Hi! Our dealers keep asking for a bike wall hanger for people in flats and shared garages, and I'd like you to design one. It holds one bicycle by its top tube, parallel to the wall, and folds out of the way when the bike is out. Bikes weigh up to 20 kg, have handlebars up to 700 mm wide, and top tubes from 25 to 55 mm thick that can slope 15 degrees either way. Small frames leave us about 350 mm of free top tube. It mustn't scratch paint or droop toward the room, and it mustn't slip if the whole bike hangs on one side for a moment.

Folding should take one hand and no tools. Folded, at whatever setting the owner left it, it may stand out 220 mm at most. It has to stay up by itself, even if a child tugs at the top with 50 N. People will fix it indoors with their own two 6 mm screws and washers, into masonry or a single 45 mm timber stud. Somewhere to hang a helmet would be good. Use ordinary metric fasteners, so that owners already have the keys.

Plan on 20,000 a year. It must cost us no more than €11 packed, and I'd like it near 1.2 kg, for the post. If those two pull against each other, cost wins. We're a normal metal-goods firm: machining, welding, presswork, laser cutting and tube work, with regular suppliers for castings, mouldings, extrusions, cold-headed parts, foam, plating and paint.

The designer's answer:

## What the bicycle asks of the wall

A 700 mm handlebar needs the top tube 350 mm from the wall. I put the cradle's centre at 357 mm and let it draw out a further 40 mm, because a thin tube can lie about 15 mm off centre. At full reach the bicycle's 196 N gives 196 × 0.397 = 78 N m at the wall.

The hooks are 278 mm apart between centres, on a 300 mm crossbar that fits the 350 mm of free tube. The whole bicycle on one hook twists the head with 196 × 0.139 = 27 N m.

## Folding up, so that the bicycle holds it open

An arm that folds down needs a strut or latch that carries the bicycle, and a half-closed latch drops it. An arm that swings sideways like a gate needs a lock while loaded. Its crossbar then stands square to the wall, so the 220 mm limit would allow 220 mm of bar at most, with the hinge 110 mm out.

I fold the arm up. The bicycle then presses it against a fixed stop, and the latch only ever holds an empty arm.

## A stop well behind the hinge

The hinge is 36 mm from the wall, so the load's moment about it is 196 × 0.361 = 71 N m. A cross pin 11 mm behind the hinge guides the arm, and it could also be the stop. It would carry 71 / 0.011 = 6.5 kN, which is about 360 MPa on the arm's two 1.5 mm walls: yield.

So a block on the arm's tail reaches into a window in the wall plate and bears under its upper edge, 30 mm behind the hinge. That takes 2.4 kN. The pin stays about 0.7 mm clear of its track's end.

The arm rests 2.5° above level, to allow for bending under load. An error of 1 mm at the stop is 1.9° at the arm, so the window is broached after bending, and the hinge holes are drilled from its upper edge.

## A latch without a spring

The pin runs in a curved track in each cheek. Near upright it comes over a notch, and the arm sinks 6 mm by its own weight, its slot sliding over the hinge sleeve. The pin's centre is then 17 mm below the hinge, under the notch's lip at about 14 mm, so a tug toward the room does not ride it out. The hand lifts the arm 6 mm to release it.

A fully tilted crossbar would meet the wall after about 82° of swing. The notch's rear wall therefore leans 7° and takes the pin from 80.5°.

## The wall plate: thickness instead of hardening

One strip makes the back, two cheeks and the helmet hook, with both screw holes on the centre line for a single stud. Its waist beside the cheeks is 32 mm wide, and I estimate 170 MPa there at full reach, still to be tested. A thin tube lying forward adds 4%, and a bicycle dropped in doubles the stress: 2 × 1.04 × 170 = 354 MPa, too close to S355's yield of 355 for an estimate to settle. At 4.76 mm it would be 354 × (6/4.76)² = 562 MPa, and the plate would need a stronger or hardened steel. The cost aim decides: 6 mm strip, unhardened, although it is heavier. At 20,000 a year a progressive die pays, and it wants one thickness and reliefs beside the bends.

## The arm

It is ordinary welded square tube, 25.4 × 1.5 mm, in S355. Bending at the hinge slot is about 70 MPa, and the sleeve bears on the slot with 2,560 / (2 × 1.5 × 9.5) = 90 MPa. Aluminium would save about 185 g. But I estimate local peaks of 280 to 360 MPa in the tail, around the pin's hole, the slot and the block's weld, and 6061-T6 yields at about 276.

The hinge sleeve is as long as the cheeks are apart, 40 mm, so the nut clamps the sleeve and not the arm. Nylon washers fill the sides.

## One clamp for slope and reach

A crossbar on a central bolt would tilt, but reach would need a second lock. A round tube in a bush gives both with one clamp. The 19.05 mm inner tube has slots 11.1 mm wide, crossed by a 5 mm spring pin. The slots' width allows 20.5° each way, and their length allows 40 mm. Their ends are square, with corners of 2 mm radius, because round ends would take the tilt away in the last 3 mm.

The bush is cold formed, with a slit neck that an extruded aluminium collar closes. Two M5 screws at 6 N m pull with about 12 kN. The ring's back pulls about as hard, so each half of the collar presses with 24 kN. At a friction of 0.15 that holds 2 × 24,000 × 0.15 × 0.0095 = 68 N m. The whole bicycle on one hook twists with 27, or 29 on a fully tilted head, and suddenly with 2 × 29 = 58. One screw would hold only 34.

## The cradle

The crossbar and both hooks are one S355 pressing, 4.5 mm thick. Welded-on hooks would waste less strip, but add welds and a jig. The worst case is the whole bicycle on one hook, with a thin tube lying forward: 11.5 N m on a 22 × 4.5 mm section, or about 155 MPa. A bicycle dropped in doubles that to 310 MPa; at 3.42 mm it would be about 540, far above yield. Pads of dense EVA, 9 mm thick, line the hooks and leave a floor 48 mm wide between flared flanks. They run on up the bar's face and over the hooks' tips, and stand proud of the bar between them.

The crossbar is screwed to a plate welded on the inner tube. A moulded ABS spacer covers that weld and is the home stop.

## Bought parts and assembly

Bought: the M6 hinge screw with lock nut and washer, the M5 and M4 screws, nylon washers, E-clips and the spring pin. All are standard metric.

1. Weld the inner tube to its plate, and the block and bush to the arm. Ream, drill, tap and coat.
2. Glue the spacer on the tube. Put the collar on the neck, push the tube in and drive the spring pin.
3. Put the sleeve and washers in the arm, set it between the cheeks, and fit the hinge screw.
4. Slip in the cross pin, and clip it through the arm's open tail.
5. Glue the pads in and screw the crossbar on.

## Check against the brief

- **20 kg:** missed for a bicycle dropped in. At rest the main sections stay below yield by calculation, also with the 4% that a thin tube lying forward adds to the wall moment. The cheeks' roots may yield locally at the first loading, and the tail's peaks reach yield. A sudden load doubles the stress. The hooks, at 310 MPa, stay under yield. The plate's waist, at an estimated 354 of 355, isn't shown to, and the tail's peaks come to between 560 and 720. The waist, the arm's tail and the cheeks' roots must be worked out for the same 40 kg, and all of it proof-loaded on masonry and a stud.
- **Handlebars of 700 mm:** met. Drawn out, the centre is at 397 mm, and a thin tube lying inward is still at about 382 mm.
- **Tubes of 25 to 55 mm:** met. Round tubes up to about 64 mm reach the floor.
- **Slope of 15°:** met, with 20.5° at every reach.
- **Free tube of 350 mm:** met, 300 mm.
- **Whole bicycle on one side:** to be tested. By calculation the clamp holds 68 N m against a sudden 58, but that rests on the friction of painted steel. It still slips if the friction is below 0.13, so it must be tried on painted parts, at 58 N m. The crossbar's two M4 screws, 16 mm apart, then take about 58 / 0.016 = 3.6 kN each across, and their size and class have still to be worked out.
- **No droop:** to be tested, from 2.5° up.
- **Paint:** to be tested. Foam covers the floor, the flanks, the hooks' tips and the bar's face above them. The bar's upper edge has none, but it stands about 20 mm above the tips that the tube is lifted over.
- **Folded depth of 220 mm:** met, about 190 mm at full tilt and full reach, and 140 mm with the hooks level.
- **One hand, and a 50 N tug:** met by calculation for a pull toward the room or down; a lift of 6 mm opens the latch. Whether the arm sinks freely at full tilt is to be tested. The pin's grooves see about 540 MPa, and class 10.9 yields at 940. An arm let go before the notch falls back with about 2.3 J. The instructions say to hold it until it sinks in, and so should a mark printed on the arm, which isn't in the model yet. Neither stops the fall, so its blow must be tested, and damped if it can hurt.
- **Fixing:** to be tested. Two holes in line take 6 mm screws. I estimate 0.9 kN of pull on the upper one, and 1.8 kN under a sudden load, so the instructions ask for a sound wall and, in masonry, plugs that hold as much.
- **Helmet:** met, a hook 50 mm out.
- **Metric fasteners:** met, with M4, M5 and M6.
- **€11:** not costed; the price of all parts, work and packing must be added up before release. The unhardened plate, the one-piece crossbar and the stock tube serve it.
- **1.2 kg:** missed, at about 1.64 kg. The plate takes 560 g, the crossbar 520 and the arm 280. The specification keeps 1,163 g as the aim. About 230 g of the plate and crossbar is there for a bicycle dropped in: can your post take that?

The model that follows doesn't yet have what the arm's tail and the cheeks' roots need for a sudden load, and that holds up its release.

design.py (build123d, millimetres) builds the pieces and their assembly, and ends with product, the parts list, where each made piece names the folder of its shop programs. Its other words: bodies: what moves as one, the first standing still; joins: how the copies of a body hold; joints: a tree, each at 0 in the pose drawn; after: joints that move first; holds_by: the pair that keeps a setting, or hand, or load; stops: copies that meet at the end of a range; order: each copy with the way it comes from, and how far; show: about six seconds of the product at work; stands: false if it is held, hung or bolted down; mounted: what a wall, door or bench holds; carries: the load of its use; yearly: how many are made in a year; spec: the ratings, loads, sizes and flows of such a product; turn: leaves its place by turning.

FILE: design.py
"""Folding wall hanger for one bicycle. The wall is the plane x = 0."""
from math import asin, cos, degrees, radians, sin, tan

from build123d import *


# Wall plate
PLATE_H, PLATE_W, PLATE_CORNER = 223, 40, 8
PLATE_T, PLATE_BEND = 6, 4
WALL_HOLE, WALL_HOLES_Z = 8, (55, 211)  # for 6 mm wall screws with washers
HELMET_OUT, HELMET_LIP, HELMET_W, HELMET_CORNER, TAPER_Z = 50, 28, 26, 10, 45
CHEEK_Z, CHEEK_OUT, CHEEK_ROOT, CHEEK_SLOPE, CHEEK_CORNERS, CHEEK_BLEND = (102, 145), 47.5, 16, 14, (8, 11), 20
WAIST_Y, RELIEF_W, RELIEF_MOUTH, RELIEF_R = 16, 6, 10, 2
CHEEK_GAP = 2 * (WAIST_Y + PLATE_BEND)  # the bends lie outside the waist, which keeps its width
WINDOW_W, WINDOW_H, WINDOW_R = 28, 24, 1.5  # in the back, for the stop block
PLATE_OUTER = PLATE_BEND + PLATE_T
CHEEK_H = CHEEK_Z[1] - CHEEK_Z[0]

# Hinge: the cross pin runs in a curved track, and drops into a notch when the arm is raised
PIVOT_X, PIVOT_Z = 36, 131
RISE, DROP = 2.5, 6
FOLD = 90 - RISE
PIN_D, PIN_L, PIN_END, PIN_BEHIND, TRACK_W, LIP_R = 6, 53.5, 0.4, 11, 6.4, 0.5
LEAN = 7  # of the notch's rear wall, so that the arm latches before a fully tilted crossbar meets the wall
TRACK_PLAY = degrees((TRACK_W - PIN_D) / 2 / PIN_BEHIND)
CLIP_D, CLIP_T, GROOVE_D, GROOVE_W, GROOVE_Y = 11, 0.7, 5, 0.75, 10.5  # E-clips DIN 6799 5, inside the arm
PIVOT_D, PIVOT_L, PIVOT_HOLE = 6, 65, 6.2  # ISO 7380 M6
SLEEVE_D, SLEEVE_WALL = 9.525, 1.6
WASHER_D, WASHER_BORE, WASHER_T = 15, 10, 7  # nylon spacers on the sleeve
NUT_WASHER_D, NUT_WASHER_BORE, NUT_WASHER_T = 12, 6.4, 1.6  # ISO 7089 M6

# Arm, measured along its axis from the pivot
ARM_W, ARM_CORNER, ARM_MOUTH = 25.4, 2.5, 237
ARM_WALL, ARM_SLOT, PIN_HOLE = 1.5, 9.8, 6.2
ARM_TAIL, TAIL_TOP = 29.3, 16  # cut back above, to swing past the wall plate
BLOCK_W, BLOCK_LOW, BLOCK_R = 24, 12, 2  # on the tail: it bears under the window's upper edge, and is the arm's stop
BLOCK_TOP = (PIVOT_X - PLATE_T) * sin(radians(RISE))
PLUG_HOLE, PLUG_X = 8, -22  # from the mouth, above and below: filled by the bush's plug welds

# Guide bush, measured from the arm's mouth
NOSE_LAND, NOSE_L, NECK_D, NECK_END = 1.5, 3.5, 22.2, 26
BUSH_L, BUSH_D, BUSH_BORE, BUSH_LEAD = 48, 21.8, 19.3, 0.4  # it enters the narrowest welded tube
NECK_SLIT, SLIT_END = 3.175, -14  # on the far side, under the collar's slit

# Collar
COLLAR_D, COLLAR_L, COLLAR_ROUND = 30, 22, 1.5
LUG_Y, LUG_H, LUG_R, COLLAR_SLIT = 22, 20, 2, 2.5  # on the far side
CLAMP_Y, CLAMP_THREAD, CLAMP_HOLE, CLAMP_L = 15.5, 5, 5.5, 20  # for M5 cap screws
LUG_L = COLLAR_L - COLLAR_ROUND
CLAMP_X = (LUG_L / 4, 3 * LUG_L / 4)

# Head
HEAD_T, HEAD_H, SPACER_L, SPACER_H, SPACER_ROUND, SPACER_EDGE, SCREW_Z = 4, 31, 10, 27, 2, 1.5, 8
HEAD_W, SPACER_W, SPACER_WALL, SPACER_FLOOR = 28, 32.8, 2, 2.2  # with room for a 3 mm fillet weld
CHANNEL_W, SPACER_BORE = 28.8, 19.35  # with room for glue
TUBE_D, TUBE_WALL, NOTCH_W, NOTCH_L = 19.05, 2, 6.35, 3.5
REACH, TUBE_SLOT = 40, 11.113  # the stop pin crosses two slots in the inner tube: their length is the reach, their width the tilt
STOP_D, STOP_L, STOP_BORE, STOP_SLOT, STOP_BEHIND = 5, 26, 3, 0.6, 40  # spring pin ISO 8752 as fitted
TILT = degrees(asin(TUBE_SLOT / TUBE_D) - asin(STOP_D / TUBE_D))
HEAD_X = ARM_MOUTH + NECK_END + SPACER_L
TUBE_X, STOP_X = HEAD_X - HEAD_T, ARM_MOUTH - STOP_BEHIND
TUBE_L = TUBE_X - ARM_MOUTH + BUSH_L + REACH
SLOT_PLAY, SLOT_R = 1, 2  # play when pushed home; corners tighter than the stop pin, which leave the tilt free at full reach
SLOT_X, SLOT_L = STOP_X - TUBE_X + STOP_D / 2 + SLOT_PLAY, REACH + STOP_D + SLOT_PLAY

# Crossbar, measured from the middle of its back; the cradle's sizes are those outside the steel
BAR_T, BAR_L, BAR_H, BAR_END_H, BAR_CORNER = 4.5, 300, 30, 25, 2
BAR_MIDDLE, HOOK_W = 40, 22
KNEE, CRADLE_LOW, CRADLE_FLOOR, FLANK, FLARE, CRADLE_R = 16.5, 57.5, 68, 43, 16.5, 12
BAR_THREAD, BAR_HOLE, BAR_SINK = 4, 4.5, 9  # M4 countersunk, ISO 10642
PAD_T, PAD_TIP, PAD_R, PAD_EDGE = 9, 4, 2, 0.5
HOOK_Y = (BAR_L - HOOK_W) / 2
KNEE_Z = KNEE - CRADLE_R * tan(radians(FLARE / 2))
FLOOR_X = (CRADLE_LOW - KNEE) * tan(radians(FLARE))
CRADLE_X = FLOOR_X + CRADLE_FLOOR / 2

DRAFT = 1
UP = (Align.CENTER, Align.CENTER, Align.MIN)
DOWN = (Align.CENTER, Align.CENTER, Align.MAX)


def rounded(corners):
    """A face from corners (u, v, radius), listed anticlockwise."""
    with BuildLine(mode=Mode.PRIVATE) as line:
        FilletPolyline([c[:2] for c in corners], radius=[c[2] for c in corners], close=True)
    return Face(line.wire())


def symmetric(half):
    """The corners of one half, and their mirror images across u = 0."""
    return half + [(-u, v, radius) for u, v, radius in reversed(half)]


def plate_outline():
    """The wall plate above the helmet hook, seen from the room; it has a waist beside the cheeks."""
    edge, (low, high), r = PLATE_W / 2, CHEEK_Z, RELIEF_R
    return rounded(symmetric([
        (HELMET_W / 2, PLATE_OUTER, 0), (edge, TAPER_Z, 0),
        (edge, low - RELIEF_MOUTH, r), (WAIST_Y, low - RELIEF_W, r), (WAIST_Y, high + RELIEF_W, r), (edge, high + RELIEF_MOUTH, r),
        (edge, PLATE_H, PLATE_CORNER)]))


def cheek_outline():
    """A cheek seen from the side."""
    low, high = CHEEK_Z
    fall = (CHEEK_OUT - CHEEK_ROOT) * tan(radians(CHEEK_SLOPE))
    return rounded([(0, low, 0), (CHEEK_ROOT, low, CHEEK_BLEND), (CHEEK_OUT, low + fall, CHEEK_CORNERS[0]),
                    (CHEEK_OUT, high - fall, CHEEK_CORNERS[1]), (CHEEK_ROOT, high, CHEEK_BLEND), (0, high, 0)])


def track_outline():
    """The cross pin's track; its notch is the latch, and takes the pin from upright to the lean."""
    front, top, floor = PIVOT_X + TRACK_W / 2, PIN_BEHIND, PIN_BEHIND + DROP + PIN_D / 2
    rear = [(PIVOT_X - TRACK_W / 2 - depth * tan(radians(LEAN)), PIVOT_Z - depth) for depth in (top, floor)]
    with BuildSketch() as track:
        with BuildLine(mode=Mode.PRIVATE):
            arc = CenterArc((PIVOT_X, PIVOT_Z), PIN_BEHIND, 180, 90)
        SlotArc(arc, TRACK_W)
        add(rounded([(front, PIVOT_Z - top, 0), (*rear[0], 0), (*rear[1], PIN_D / 2), (front, PIVOT_Z - floor, PIN_D / 2)]))
        fillet(track.vertices().sort_by_distance((*rear[0], 0))[0], LIP_R)
    return track.face()


def make_wall_plate():
    t, inner, outer, side = PLATE_T, PLATE_BEND, PLATE_OUTER, CHEEK_GAP / 2
    with BuildPart() as plate:
        with BuildSketch(Plane.XY.rotated((0, 0, -90))):  # the cheeks, bent forward
            add(rounded([(side + t, 0, outer), (side + t, CHEEK_OUT, 0), (side, CHEEK_OUT, 0), (side, t, inner),
                         (-side, t, inner), (-side, CHEEK_OUT, 0), (-side - t, CHEEK_OUT, 0), (-side - t, 0, outer)]))
        extrude(amount=PLATE_H)
        with BuildSketch(Plane.YZ) as roots:  # their rounded roots
            with Locations((0, sum(CHEEK_Z) / 2)):
                Rectangle(2 * PLATE_W, CHEEK_H)
                Rectangle(2 * WAIST_Y, CHEEK_H + 2 * RELIEF_W)
            fillet(roots.vertices().sort_by_distance((0, sum(CHEEK_Z) / 2, 0))[:4], RELIEF_R)
        extrude(amount=CHEEK_OUT, mode=Mode.INTERSECT)
        with BuildSketch(Plane.XZ):  # their outline, track and pivot hole
            Rectangle(outer, PLATE_H, align=Align.MIN)
            add(cheek_outline())
            add(track_outline(), mode=Mode.SUBTRACT)
            with Locations((PIVOT_X, PIVOT_Z)):
                Circle(PIVOT_HOLE / 2, mode=Mode.SUBTRACT)
        extrude(amount=PLATE_W, both=True, mode=Mode.INTERSECT)
        with BuildSketch(Plane.YZ):  # the back
            add(plate_outline())
            with Locations([(0, z) for z in WALL_HOLES_Z]):
                Circle(WALL_HOLE / 2, mode=Mode.SUBTRACT)
        extrude(amount=t)
        with BuildSketch(Plane.YZ):  # the window
            with Locations((0, PIVOT_Z - WINDOW_H / 2)):
                RectangleRounded(WINDOW_W, WINDOW_H, WINDOW_R)
        extrude(amount=t, mode=Mode.SUBTRACT)
        with BuildSketch(Plane.XZ):  # the helmet hook
            add(rounded([(0, TAPER_Z, 0), (0, 0, outer), (HELMET_OUT, 0, outer), (HELMET_OUT, HELMET_LIP, 0),
                         (HELMET_OUT - t, HELMET_LIP, 0), (HELMET_OUT - t, t, inner), (t, t, inner), (t, TAPER_Z, 0)]))
        extrude(amount=HELMET_W / 2, both=True)
        fillet(plate.edges().filter_by(Axis.X).filter_by_position(Axis.Z, HELMET_LIP - 1, HELMET_LIP + 1), HELMET_CORNER)
    return plate.part


def make_arm():
    with BuildPart() as arm:
        with BuildSketch(Plane.YZ.offset(-ARM_TAIL)):
            RectangleRounded(ARM_W, ARM_W, ARM_CORNER)
            offset(amount=-ARM_WALL, mode=Mode.SUBTRACT)
        extrude(amount=ARM_TAIL + ARM_MOUTH)
        with BuildSketch(Plane.XZ):
            Polygon((-ARM_TAIL, BLOCK_TOP), (-TAIL_TOP, ARM_W / 2), (-ARM_TAIL, ARM_W / 2), align=None)
            with Locations((DROP / 2, 0)):
                SlotCenterToCenter(DROP, ARM_SLOT)
            with Locations((-PIN_BEHIND, 0)):
                Circle(PIN_HOLE / 2)
        extrude(amount=ARM_W, both=True, mode=Mode.SUBTRACT)
        with Locations((ARM_MOUTH + PLUG_X, 0)):
            Hole(PLUG_HOLE / 2)
        with Locations((STOP_X, 0)):
            Hole(STOP_D / 2)
    return arm.part


def make_stop_block():
    with BuildPart() as block:
        with BuildSketch(Plane.YZ):
            with Locations((0, (BLOCK_TOP - BLOCK_LOW) / 2)):
                RectangleRounded(BLOCK_W, BLOCK_TOP + BLOCK_LOW, BLOCK_R)
        extrude(amount=-PLATE_T)
    return block.part


def make_pivot_sleeve():
    """It is clamped between the cheeks, and leaves the arm free to turn and to drop."""
    with BuildPart() as sleeve:
        Cylinder(SLEEVE_D / 2, CHEEK_GAP)
        Hole(SLEEVE_D / 2 - SLEEVE_WALL)
    return sleeve.part


def make_cross_pin():
    with BuildPart() as pin:
        Cylinder(PIN_D / 2, PIN_L)
        chamfer(pin.edges().filter_by(GeomType.CIRCLE), PIN_END)
        with BuildSketch(Plane.XZ):
            with Locations((PIN_D / 2, GROOVE_Y), (PIN_D / 2, -GROOVE_Y)):
                Rectangle(PIN_D - GROOVE_D, GROOVE_W)
        revolve(mode=Mode.SUBTRACT)
    return pin.part


def make_guide_bush():
    """A steel sleeve in the arm's mouth; the collar closes its slit neck on the inner tube."""
    spigot, neck, bore = BUSH_D / 2, NECK_D / 2, BUSH_BORE / 2
    with BuildPart() as bush:
        with BuildSketch():
            Polygon((NECK_END, bore), (NECK_END, neck), (NOSE_L, neck), (NOSE_LAND, ARM_W / 2), (NOSE_LAND, spigot),
                    (-BUSH_L, spigot), (-BUSH_L, bore), align=None)
        revolve(axis=Axis.X)
        chamfer(bush.edges().filter_by(GeomType.CIRCLE).group_by(Axis.X)[0].sort_by(SortBy.RADIUS)[-1], BUSH_LEAD)
        with BuildSketch(Plane.YZ):  # the flange closes the mouth
            RectangleRounded(ARM_W, ARM_W, ARM_CORNER)
            Circle(bore, mode=Mode.SUBTRACT)
        extrude(amount=NOSE_LAND)
        with BuildSketch(Plane.XZ):
            with Locations((NECK_END, 0)):
                SlotOverall(2 * (NECK_END - SLIT_END), NECK_SLIT)
        extrude(amount=-ARM_W, mode=Mode.SUBTRACT)
        with Locations((-STOP_BEHIND, 0)):
            Hole(STOP_D / 2)
    return bush.part


def collar_section():
    """The extruded profile: a ring with a lug."""
    with BuildSketch() as section:
        Circle(COLLAR_D / 2)
        Rectangle(LUG_Y, LUG_H, align=(Align.MIN, Align.CENTER))
        fillet(section.vertices().group_by(Axis.X)[-1], LUG_R)
    return section.face()


def make_collar():
    with BuildPart() as collar:
        with BuildSketch(Plane.YZ):
            Circle(COLLAR_D / 2)
        extrude(amount=COLLAR_L)
        fillet(collar.faces().sort_by(Axis.X)[-1].edges(), COLLAR_ROUND)
        with BuildSketch(Plane.YZ):
            add(collar_section())
        extrude(amount=LUG_L)
        with Locations(Plane.YZ):
            Hole(NECK_D / 2)
        with Locations((0, LUG_Y, 0)):
            Box(3 * COLLAR_L, 2 * LUG_Y, COLLAR_SLIT, mode=Mode.SUBTRACT)
        with Locations([(x, CLAMP_Y, 0) for x in CLAMP_X]):
            Hole(CLAMP_THREAD / 2)
            Cylinder(CLAMP_HOLE / 2, LUG_H, align=UP, mode=Mode.SUBTRACT)
    return collar.part


def make_inner_tube():
    """Its origin is at the end that is welded."""
    with BuildPart() as tube:
        with BuildSketch(Plane.YZ):
            Circle(TUBE_D / 2)
            Circle(TUBE_D / 2 - TUBE_WALL, mode=Mode.SUBTRACT)
        extrude(amount=-TUBE_L)
        with BuildSketch():
            with Locations((SLOT_X - SLOT_L / 2, 0)):
                RectangleRounded(SLOT_L, TUBE_SLOT, SLOT_R)
            SlotOverall(2 * NOTCH_L, NOTCH_W)  # notches that clear the screws, and set the tube in the welding jig
        extrude(amount=TUBE_D, both=True, mode=Mode.SUBTRACT)
    return tube.part


def make_head_plate():
    with BuildPart() as plate:
        with BuildSketch(Plane.YZ):
            RectangleRounded(HEAD_W, HEAD_H, BAR_CORNER)
            with GridLocations(0, 2 * SCREW_Z, 1, 2):
                Circle(BAR_THREAD / 2, mode=Mode.SUBTRACT)
        extrude(amount=HEAD_T)
    return plate.part


def spacer_blank():
    """The spacer's outside; its origin is at the crossbar."""
    with BuildPart() as blank:
        with BuildSketch(Plane.YZ):
            RectangleRounded(SPACER_W, SPACER_H, SPACER_ROUND)
        extrude(amount=-SPACER_L, taper=DRAFT)
        fillet(blank.faces().sort_by(Axis.X)[0].edges(), SPACER_EDGE)
    return blank.part


def make_spacer():
    with BuildPart() as spacer:
        add(spacer_blank())
        with BuildSketch(Plane.YZ):  # the channel for the head plate
            Rectangle(CHANNEL_W, HEAD_H)
        extrude(amount=-HEAD_T, taper=DRAFT, mode=Mode.SUBTRACT)
        with BuildSketch(Plane.YZ):  # the room for the weld
            RectangleRounded(HEAD_W, SPACER_H - 2 * SPACER_WALL, SPACER_WALL / 2)
        extrude(amount=SPACER_FLOOR - SPACER_L, taper=DRAFT, mode=Mode.SUBTRACT)
        fillet(spacer.faces().filter_by(Plane.YZ).sort_by(Axis.X)[1].edges(), SPACER_WALL / 4)
        with Locations(Plane.YZ):
            Hole(SPACER_BORE / 2)
    return spacer.part


def on_flank(side, up, depth):
    """A place (x, z) on the cradle's rear (-1) or front (1) flank: up from the floor's corner, and depth in from the outside."""
    a = radians(FLARE)
    return CRADLE_X + side * (CRADLE_FLOOR / 2 + up * sin(a) - depth * cos(a)), -CRADLE_LOW + up * cos(a) + depth * sin(a)


def floor_corner(side, depth):
    return on_flank(side, depth * tan(radians(90 - FLARE) / 2), depth)


def bar_outline():
    """The crossbar above the hooks' first bend, seen from the room."""
    end, root = BAR_L / 2, BAR_L / 2 - HOOK_W
    return rounded(symmetric([
        (BAR_MIDDLE / 2, -BAR_H / 2, 0), (root, -BAR_END_H / 2, BAR_CORNER), (root, -KNEE_Z, 0), (end, -KNEE_Z, 0),
        (end, BAR_END_H / 2, BAR_CORNER), (root, BAR_END_H / 2, 0), (BAR_MIDDLE / 2, BAR_H / 2, 0)]))


def make_crossbar():
    t, outer, inner = BAR_T, CRADLE_R, CRADLE_R - BAR_T
    with BuildPart() as bar:
        with BuildSketch(Plane.XZ.offset(HOOK_Y)):  # a hook
            add(rounded([(0, 0, 0), (0, -KNEE, outer), (*floor_corner(-1, 0), outer), (*floor_corner(1, 0), outer),
                         (*on_flank(1, FLANK, 0), 0), (*on_flank(1, FLANK, t), 0), (*floor_corner(1, t), inner),
                         (*floor_corner(-1, t), inner), (t, t * tan(radians(FLARE / 2)) - KNEE, inner), (t, 0, 0)]))
        extrude(amount=HOOK_W / 2, both=True)
        mirror(about=Plane.XZ)
        with BuildSketch(Plane.YZ):
            add(bar_outline())
        extrude(amount=t)
        with Locations(Plane.YZ.offset(t)), GridLocations(0, 2 * SCREW_Z, 1, 2):
            CounterSinkHole(BAR_HOLE / 2, BAR_SINK / 2, counter_sink_angle=90)
    return bar.part


def make_pad():
    """It runs from the bar's upper edge through the hook, and over its tip."""
    back, face, seat = BAR_T, BAR_T + PAD_T, CRADLE_R - BAR_T
    top, tip, knee = BAR_END_H / 2, FLANK + PAD_TIP, tan(radians(FLARE / 2))
    with BuildPart() as pad:
        with BuildSketch(Plane.XZ):
            add(rounded([(back, top, 0), (back, back * knee - KNEE, seat), (*floor_corner(-1, back), seat), (*floor_corner(1, back), seat),
                         (*on_flank(1, FLANK, back), 0), (*on_flank(1, FLANK, 0), 0), (*on_flank(1, tip, 0), PAD_EDGE),
                         (*on_flank(1, tip, face), PAD_EDGE), (*floor_corner(1, face), PAD_R), (*floor_corner(-1, face), PAD_R),
                         (face, face * knee - KNEE, PAD_R), (face, top, PAD_EDGE)]))
        extrude(amount=HOOK_W / 2, both=True)
    return pad.part


def make_lock_nut():
    """ISO 7040 M6."""
    with BuildPart() as nut:
        with BuildSketch():
            RegularPolygon(5, 6, major_radius=False)
        extrude(amount=5.2)
        Cylinder(4.7, 7, align=UP)
        Hole(3)
    return nut.part


def make_pivot_screw():
    """ISO 7380 M6 x 65."""
    with BuildPart() as screw:
        with BuildSketch(Plane.XZ):
            with BuildLine():
                Polyline((2.5, 3.3), (0, 3.3), (0, -PIVOT_L), (PIVOT_D / 2, -PIVOT_L), (PIVOT_D / 2, 0), (5.25, 0), (5.25, 0.5))
                RadiusArc((2.5, 3.3), (5.25, 0.5), 5.5)
            make_face()
        revolve()
        with BuildSketch(Plane.XY.offset(3.3)):
            RegularPolygon(2, 6, major_radius=False)
        extrude(amount=-2.1, mode=Mode.SUBTRACT)
    return screw.part


def make_clamp_screw():
    """ISO 4762 M5 x 20."""
    with BuildPart() as screw:
        Cylinder(4.25, 5, align=UP)
        Cylinder(CLAMP_THREAD / 2, CLAMP_L, align=DOWN)
        with BuildSketch(Plane.XY.offset(5)):
            RegularPolygon(2, 6, major_radius=False)
        extrude(amount=-2.5, mode=Mode.SUBTRACT)
    return screw.part


def make_crossbar_screw():
    """ISO 10642 M4 x 10."""
    with BuildPart() as screw:
        Cone(2, 4.48, 2.48, align=DOWN)
        Cylinder(2, 10, align=DOWN)
        with BuildSketch():
            RegularPolygon(1.25, 6, major_radius=False)
        extrude(amount=-1.5, mode=Mode.SUBTRACT)
    return screw.part


def make_pin_clip():
    """DIN 6799 5, open toward +x."""
    with BuildPart() as clip:
        with BuildSketch():
            Circle(CLIP_D / 2)
            Circle(GROOVE_D / 2, mode=Mode.SUBTRACT)
            Rectangle(CLIP_D, 4.1, align=(Align.MIN, Align.CENTER), mode=Mode.SUBTRACT)
        extrude(amount=CLIP_T)
    return clip.part


def make_stop_pin():
    with BuildPart() as pin:
        with BuildSketch():
            Circle(STOP_D / 2)
            Circle(STOP_BORE / 2, mode=Mode.SUBTRACT)
            Rectangle(STOP_SLOT, STOP_D, align=(Align.CENTER, Align.MIN), mode=Mode.SUBTRACT)
        extrude(amount=STOP_L / 2, both=True)
    return pin.part


def make_washer(d, bore, thickness):
    with BuildPart() as washer:
        Cylinder(d / 2, thickness, align=UP)
        Hole(bore / 2)
    return washer.part


ARM = Pos(PIVOT_X, 0, PIVOT_Z) * Rot(0, -RISE, 0)
HEAD = ARM * Pos(HEAD_X, 0, 0)
PIN = ARM * Pos(-PIN_BEHIND, 0, 0)
TO_NEAR, TO_FAR, TO_ROOM = Rot(90, 0, 0), Rot(-90, 0, 0), Rot(0, 90, 0)
NEAR_CHEEK, FAR_CHEEK = (ARM * side * Pos(0, 0, CHEEK_GAP / 2 + PLATE_T) for side in (TO_NEAR, TO_FAR))

if __name__ == "__main__":
    washer, clip = make_washer(WASHER_D, WASHER_BORE, WASHER_T), make_pin_clip()
    pad, clamp_screw, crossbar_screw = make_pad(), make_clamp_screw(), make_crossbar_screw()
    assembly = Compound(children=[
        Location() * make_wall_plate(),  # Wall plate-1
        NEAR_CHEEK * make_pivot_screw(),  # Pivot screw-1
        FAR_CHEEK * make_washer(NUT_WASHER_D, NUT_WASHER_BORE, NUT_WASHER_T),  # Nut washer-1
        FAR_CHEEK * Pos(0, 0, NUT_WASHER_T) * make_lock_nut(),  # Lock nut-1
        ARM * TO_NEAR * make_pivot_sleeve(),  # Pivot sleeve-1
        *[ARM * side * Pos(0, 0, (ARM_W + CHEEK_GAP) / 4 - WASHER_T / 2) * washer for side in (TO_NEAR, TO_FAR)],  # Hinge washer
        ARM * make_arm(),  # Arm-1
        ARM * Pos(-ARM_TAIL, 0, 0) * make_stop_block(),  # Stop block-1
        PIN * TO_NEAR * make_cross_pin(),  # Cross pin-1
        *[PIN * side * Pos(0, 0, GROOVE_Y - CLIP_T / 2) * clip for side in (TO_NEAR, TO_FAR)],  # Pin clip
        ARM * Pos(ARM_MOUTH, 0, 0) * make_guide_bush(),  # Guide bush-1
        ARM * Pos(STOP_X, 0, 0) * make_stop_pin(),  # Stop pin-1
        ARM * Pos(ARM_MOUTH + NOSE_L, 0, 0) * make_collar(),  # Collar-1
        *[ARM * Pos(ARM_MOUTH + NOSE_L + x, CLAMP_Y, LUG_H / 2) * clamp_screw for x in CLAMP_X],  # Clamp screw
        ARM * Pos(TUBE_X, 0, 0) * make_inner_tube(),  # Inner tube-1
        ARM * Pos(TUBE_X, 0, 0) * make_head_plate(),  # Head plate-1
        HEAD * make_spacer(),  # Spacer-1
        HEAD * make_crossbar(),  # Crossbar-1
        *[HEAD * Pos(BAR_T, 0, z) * TO_ROOM * crossbar_screw for z in (SCREW_Z, -SCREW_Z)],  # Crossbar screw
        *[HEAD * Pos(0, y, 0) * pad for y in (-HOOK_Y, HOOK_Y)],  # Pad
    ])

PIVOT = [PIVOT_X, 0, PIVOT_Z]

ALONG, BACK = ([s * cos(radians(RISE)), 0, s * sin(radians(RISE))] for s in (1, -1))
ABOVE = [-sin(radians(RISE)), 0, cos(radians(RISE))]
NEAR, FAR = [0, -1, 0], [0, 1, 0]
RATED = 196  # newtons: a bicycle of 20 kg

product = {
    "name": "Folding bicycle wall hanger",
    "yearly": 20000,
    "pieces": {
        "Wall plate": {"folder": "wall_plate", "material": "structural steel S355", "finish": "#1b1a1f paint"},  # cold-forming strip S355MC, which bends at 0.5 thicknesses
        "Arm": {"folder": "arm", "material": "structural steel S355", "finish": "#1b1a1f paint"},  # ordinary welded tube
        "Stop block": {"folder": "stop_block", "material": "structural steel S355", "finish": "#1b1a1f paint"},
        "Pivot sleeve": {"folder": "pivot_sleeve", "material": "structural steel S355", "finish": "zinc steel"},
        "Cross pin": {"folder": "cross_pin", "material": "bolt steel 23MnB4", "finish": "zinc steel"},  # class 10.9
        "Guide bush": {"folder": "guide_bush", "material": "cold-heading steel C10C", "finish": "#1b1a1f paint"},
        "Collar": {"folder": "collar", "material": "aluminium 6061-T6", "finish": "black paint"},
        "Inner tube": {"folder": "inner_tube", "material": "structural steel S355", "finish": "black paint"},
        "Head plate": {"folder": "head_plate", "material": "mild steel S235", "finish": "black paint"},
        "Spacer": {"folder": "spacer", "material": "ABS", "finish": "#706e7e plastic"},
        "Crossbar": {"folder": "crossbar", "material": "structural steel S355", "finish": "#1b1a1f paint"},
        "Pad": {"folder": "pad", "material": "foam", "finish": "#0e0e10 plastic"},  # dense EVA
        "Pivot screw": {"bought": f"ISO7380 M{PIVOT_D}x{PIVOT_L}", "finish": "zinc steel"},
        "Nut washer": {"bought": "ISO7089 M6"},
        "Lock nut": {"bought": "ISO7040 M6"},  # 6 N m: it draws the cheeks onto the sleeve
        "Hinge washer": {"bought": f"nylon spacer {WASHER_BORE} x {WASHER_D} x {WASHER_T}", "material": "PA6", "finish": "black plastic", "grams": 0.8},
        "Pin clip": {"bought": f"DIN6799 {GROOVE_D}"},
        "Stop pin": {"bought": f"slotted spring pin ISO 8752 {STOP_D} x {STOP_L}", "material": "spring steel", "finish": "blackened steel", "grams": 2.5},
        "Clamp screw": {"bought": f"ISO4762 M{CLAMP_THREAD}x{CLAMP_L}"},
        "Crossbar screw": {"bought": "ISO10642 M4x10", "finish": "zinc steel"},  # with a thread-locking patch
    },
    "bodies": {
        "frame": ["Wall plate-1", "Pivot screw-1", "Nut washer-1", "Lock nut-1", "Pivot sleeve-1"],
        "pivot": ["Hinge washer-1", "Hinge washer-2"],  # they float on the sleeve, and may turn with the arm or stay
        "arm": ["Arm-1", "Stop block-1", "Cross pin-1", "Pin clip-1", "Pin clip-2", "Guide bush-1", "Stop pin-1", "Collar-1", "Clamp screw-1", "Clamp screw-2"],
        "head": ["Inner tube-1", "Head plate-1", "Spacer-1", "Crossbar-1", "Crossbar screw-1", "Crossbar screw-2", "Pad-1", "Pad-2"],
    },
    "joins": [
        ["Pin clip-1", "Cross pin-1", "snap"], ["Pin clip-2", "Cross pin-1", "snap"],
        ["Stop block-1", "Arm-1", "weld"],  # MIG, in the outside corner along both sides and the bottom
        ["Guide bush-1", "Arm-1", "weld"],  # two MIG plug welds, dressed flush; the flange stays free, so that the neck can close
        ["Stop pin-1", "Arm-1", "press"], ["Stop pin-1", "Guide bush-1", "press"], ["Collar-1", "Guide bush-1", "clamp"],
        ["Inner tube-1", "Head plate-1", "weld"],  # a MIG fillet on each side, between the notches
        ["Spacer-1", "Inner tube-1", "glue"], ["Pad-1", "Crossbar-1", "glue"], ["Pad-2", "Crossbar-1", "glue"],
    ],
    "joints": [
        # The hand swings the arm; it falls back to its stop unless it is latched
        {"name": "fold", "type": "hinge", "on": "frame", "moves": "pivot", "at": PIVOT, "axis": NEAR, "range": [0, FOLD + TRACK_PLAY], "holds_by": "hand"},
        # Over the notch, the arm drops by its weight and is lifted out by hand; elsewhere the track's wall keeps it from sliding
        {"name": "latch", "type": "slide", "on": "pivot", "moves": "arm", "at": PIVOT, "axis": BACK, "range": [0, DROP],
         "after": {"fold": FOLD}, "holds_by": ["Cross pin-1", "Wall plate-1"]},
        # The head moves only with both clamp screws slackened
        {"name": "head", "type": "turn-slide", "on": "arm", "moves": "head", "at": list(HEAD.position), "axis": ALONG,
         "range": {"slide": [0, REACH], "turn": [-TILT, TILT]}, "holds_by": ["Guide bush-1", "Inner tube-1"]},
    ],
    "stops": [
        {"joint": "fold", "at": 0, "between": ["Stop block-1", "Wall plate-1"]},
        {"joint": "fold", "at": FOLD + TRACK_PLAY, "between": ["Cross pin-1", "Wall plate-1"]},
        {"joint": "latch", "at": 0, "between": ["Arm-1", "Pivot sleeve-1"]},
        {"joint": "latch", "at": DROP, "between": ["Cross pin-1", "Wall plate-1"]},
        {"joint": "head.slide", "at": 0, "between": ["Spacer-1", "Guide bush-1"]},
        {"joint": "head.slide", "at": REACH, "between": ["Inner tube-1", "Stop pin-1"]},
        *({"joint": "head.turn", "at": end, "between": ["Inner tube-1", "Stop pin-1"]} for end in (-TILT, TILT)),
    ],
    "order": [
        {"put": ["Wall plate-1"]},
        {"group": "stem", "steps": [
            {"put": ["Head plate-1"]},
            {"put": ["Inner tube-1"], "from": BACK, "travel": 20},
            {"put": ["Spacer-1"], "from": BACK, "travel": TUBE_L + 10}]},
        {"group": "arm", "steps": [
            {"put": ["Arm-1"]},
            {"put": ["Stop block-1"], "from": BACK, "travel": 10},
            {"put": ["Guide bush-1"], "from": ALONG, "travel": BUSH_L + 10},
            {"put": ["Collar-1"], "from": ALONG, "travel": 20},
            {"put": ["Clamp screw-1", "Clamp screw-2"], "from": ABOVE, "travel": 30},
            {"put": ["@stem"], "from": ALONG, "travel": TUBE_L + 10},
            {"put": ["Stop pin-1"], "from": ABOVE, "travel": 35},
            {"put": ["Pivot sleeve-1"], "from": NEAR, "travel": 45},
            {"put": ["Hinge washer-1"], "from": NEAR, "travel": 15},
            {"put": ["Hinge washer-2"], "from": FAR, "travel": 15}]},
        {"put": ["@arm"], "from": [1, 0, 0], "travel": 60},
        {"put": ["Pivot screw-1"], "from": NEAR, "travel": 70},
        {"put": ["Nut washer-1"], "from": FAR, "travel": 20},
        {"put": ["Lock nut-1"], "from": FAR, "travel": 20},
        {"put": ["Cross pin-1"], "from": NEAR, "travel": 60},
        {"put": ["Pin clip-1", "Pin clip-2"], "path": [[-13, 0, 0], [0, 0, 30]]},  # through the open tail
        {"group": "cradle", "steps": [
            {"put": ["Crossbar-1"]},
            {"put": ["Pad-1", "Pad-2"], "from": ABOVE, "travel": 75}]},
        {"put": ["@cradle"], "from": ALONG, "travel": 30},
        {"put": ["Crossbar screw-1", "Crossbar screw-2"], "from": ALONG, "travel": 15},
    ],
    "show": [
        {"move": {"head.slide": REACH}, "seconds": 0.7},
        {"move": {"head.slide": 0}, "seconds": 0.5},
        {"move": {"head.turn": -20}, "seconds": 0.5},
        {"move": {"head.turn": 20}, "seconds": 0.7},
        {"move": {"fold": FOLD - LEAN}, "seconds": 1.3},
        {"move": {"latch": DROP}, "seconds": 0.4},
        {"move": {"latch": 0}, "seconds": 0.4},
        {"move": {"fold": 0}, "seconds": 1.2},
        {"move": {"head.turn": 0}, "seconds": 0.4},
    ],
    "carries": [{"on": ["Pad-1", "Pad-2"], "newtons": RATED}],
    "stands": False,
    "mounted": ["Wall plate-1"],  # by the user's two 6 mm screws in solid masonry or timber; the upper is pulled with about 0.9 kN
    "spec": {"size": [405, 300, 220], "grams": 1163,
             "loads": [{"joint": "head.turn", "newton_metres": RATED * HOOK_Y / 1000}]},  # the whole bicycle on one hook
}
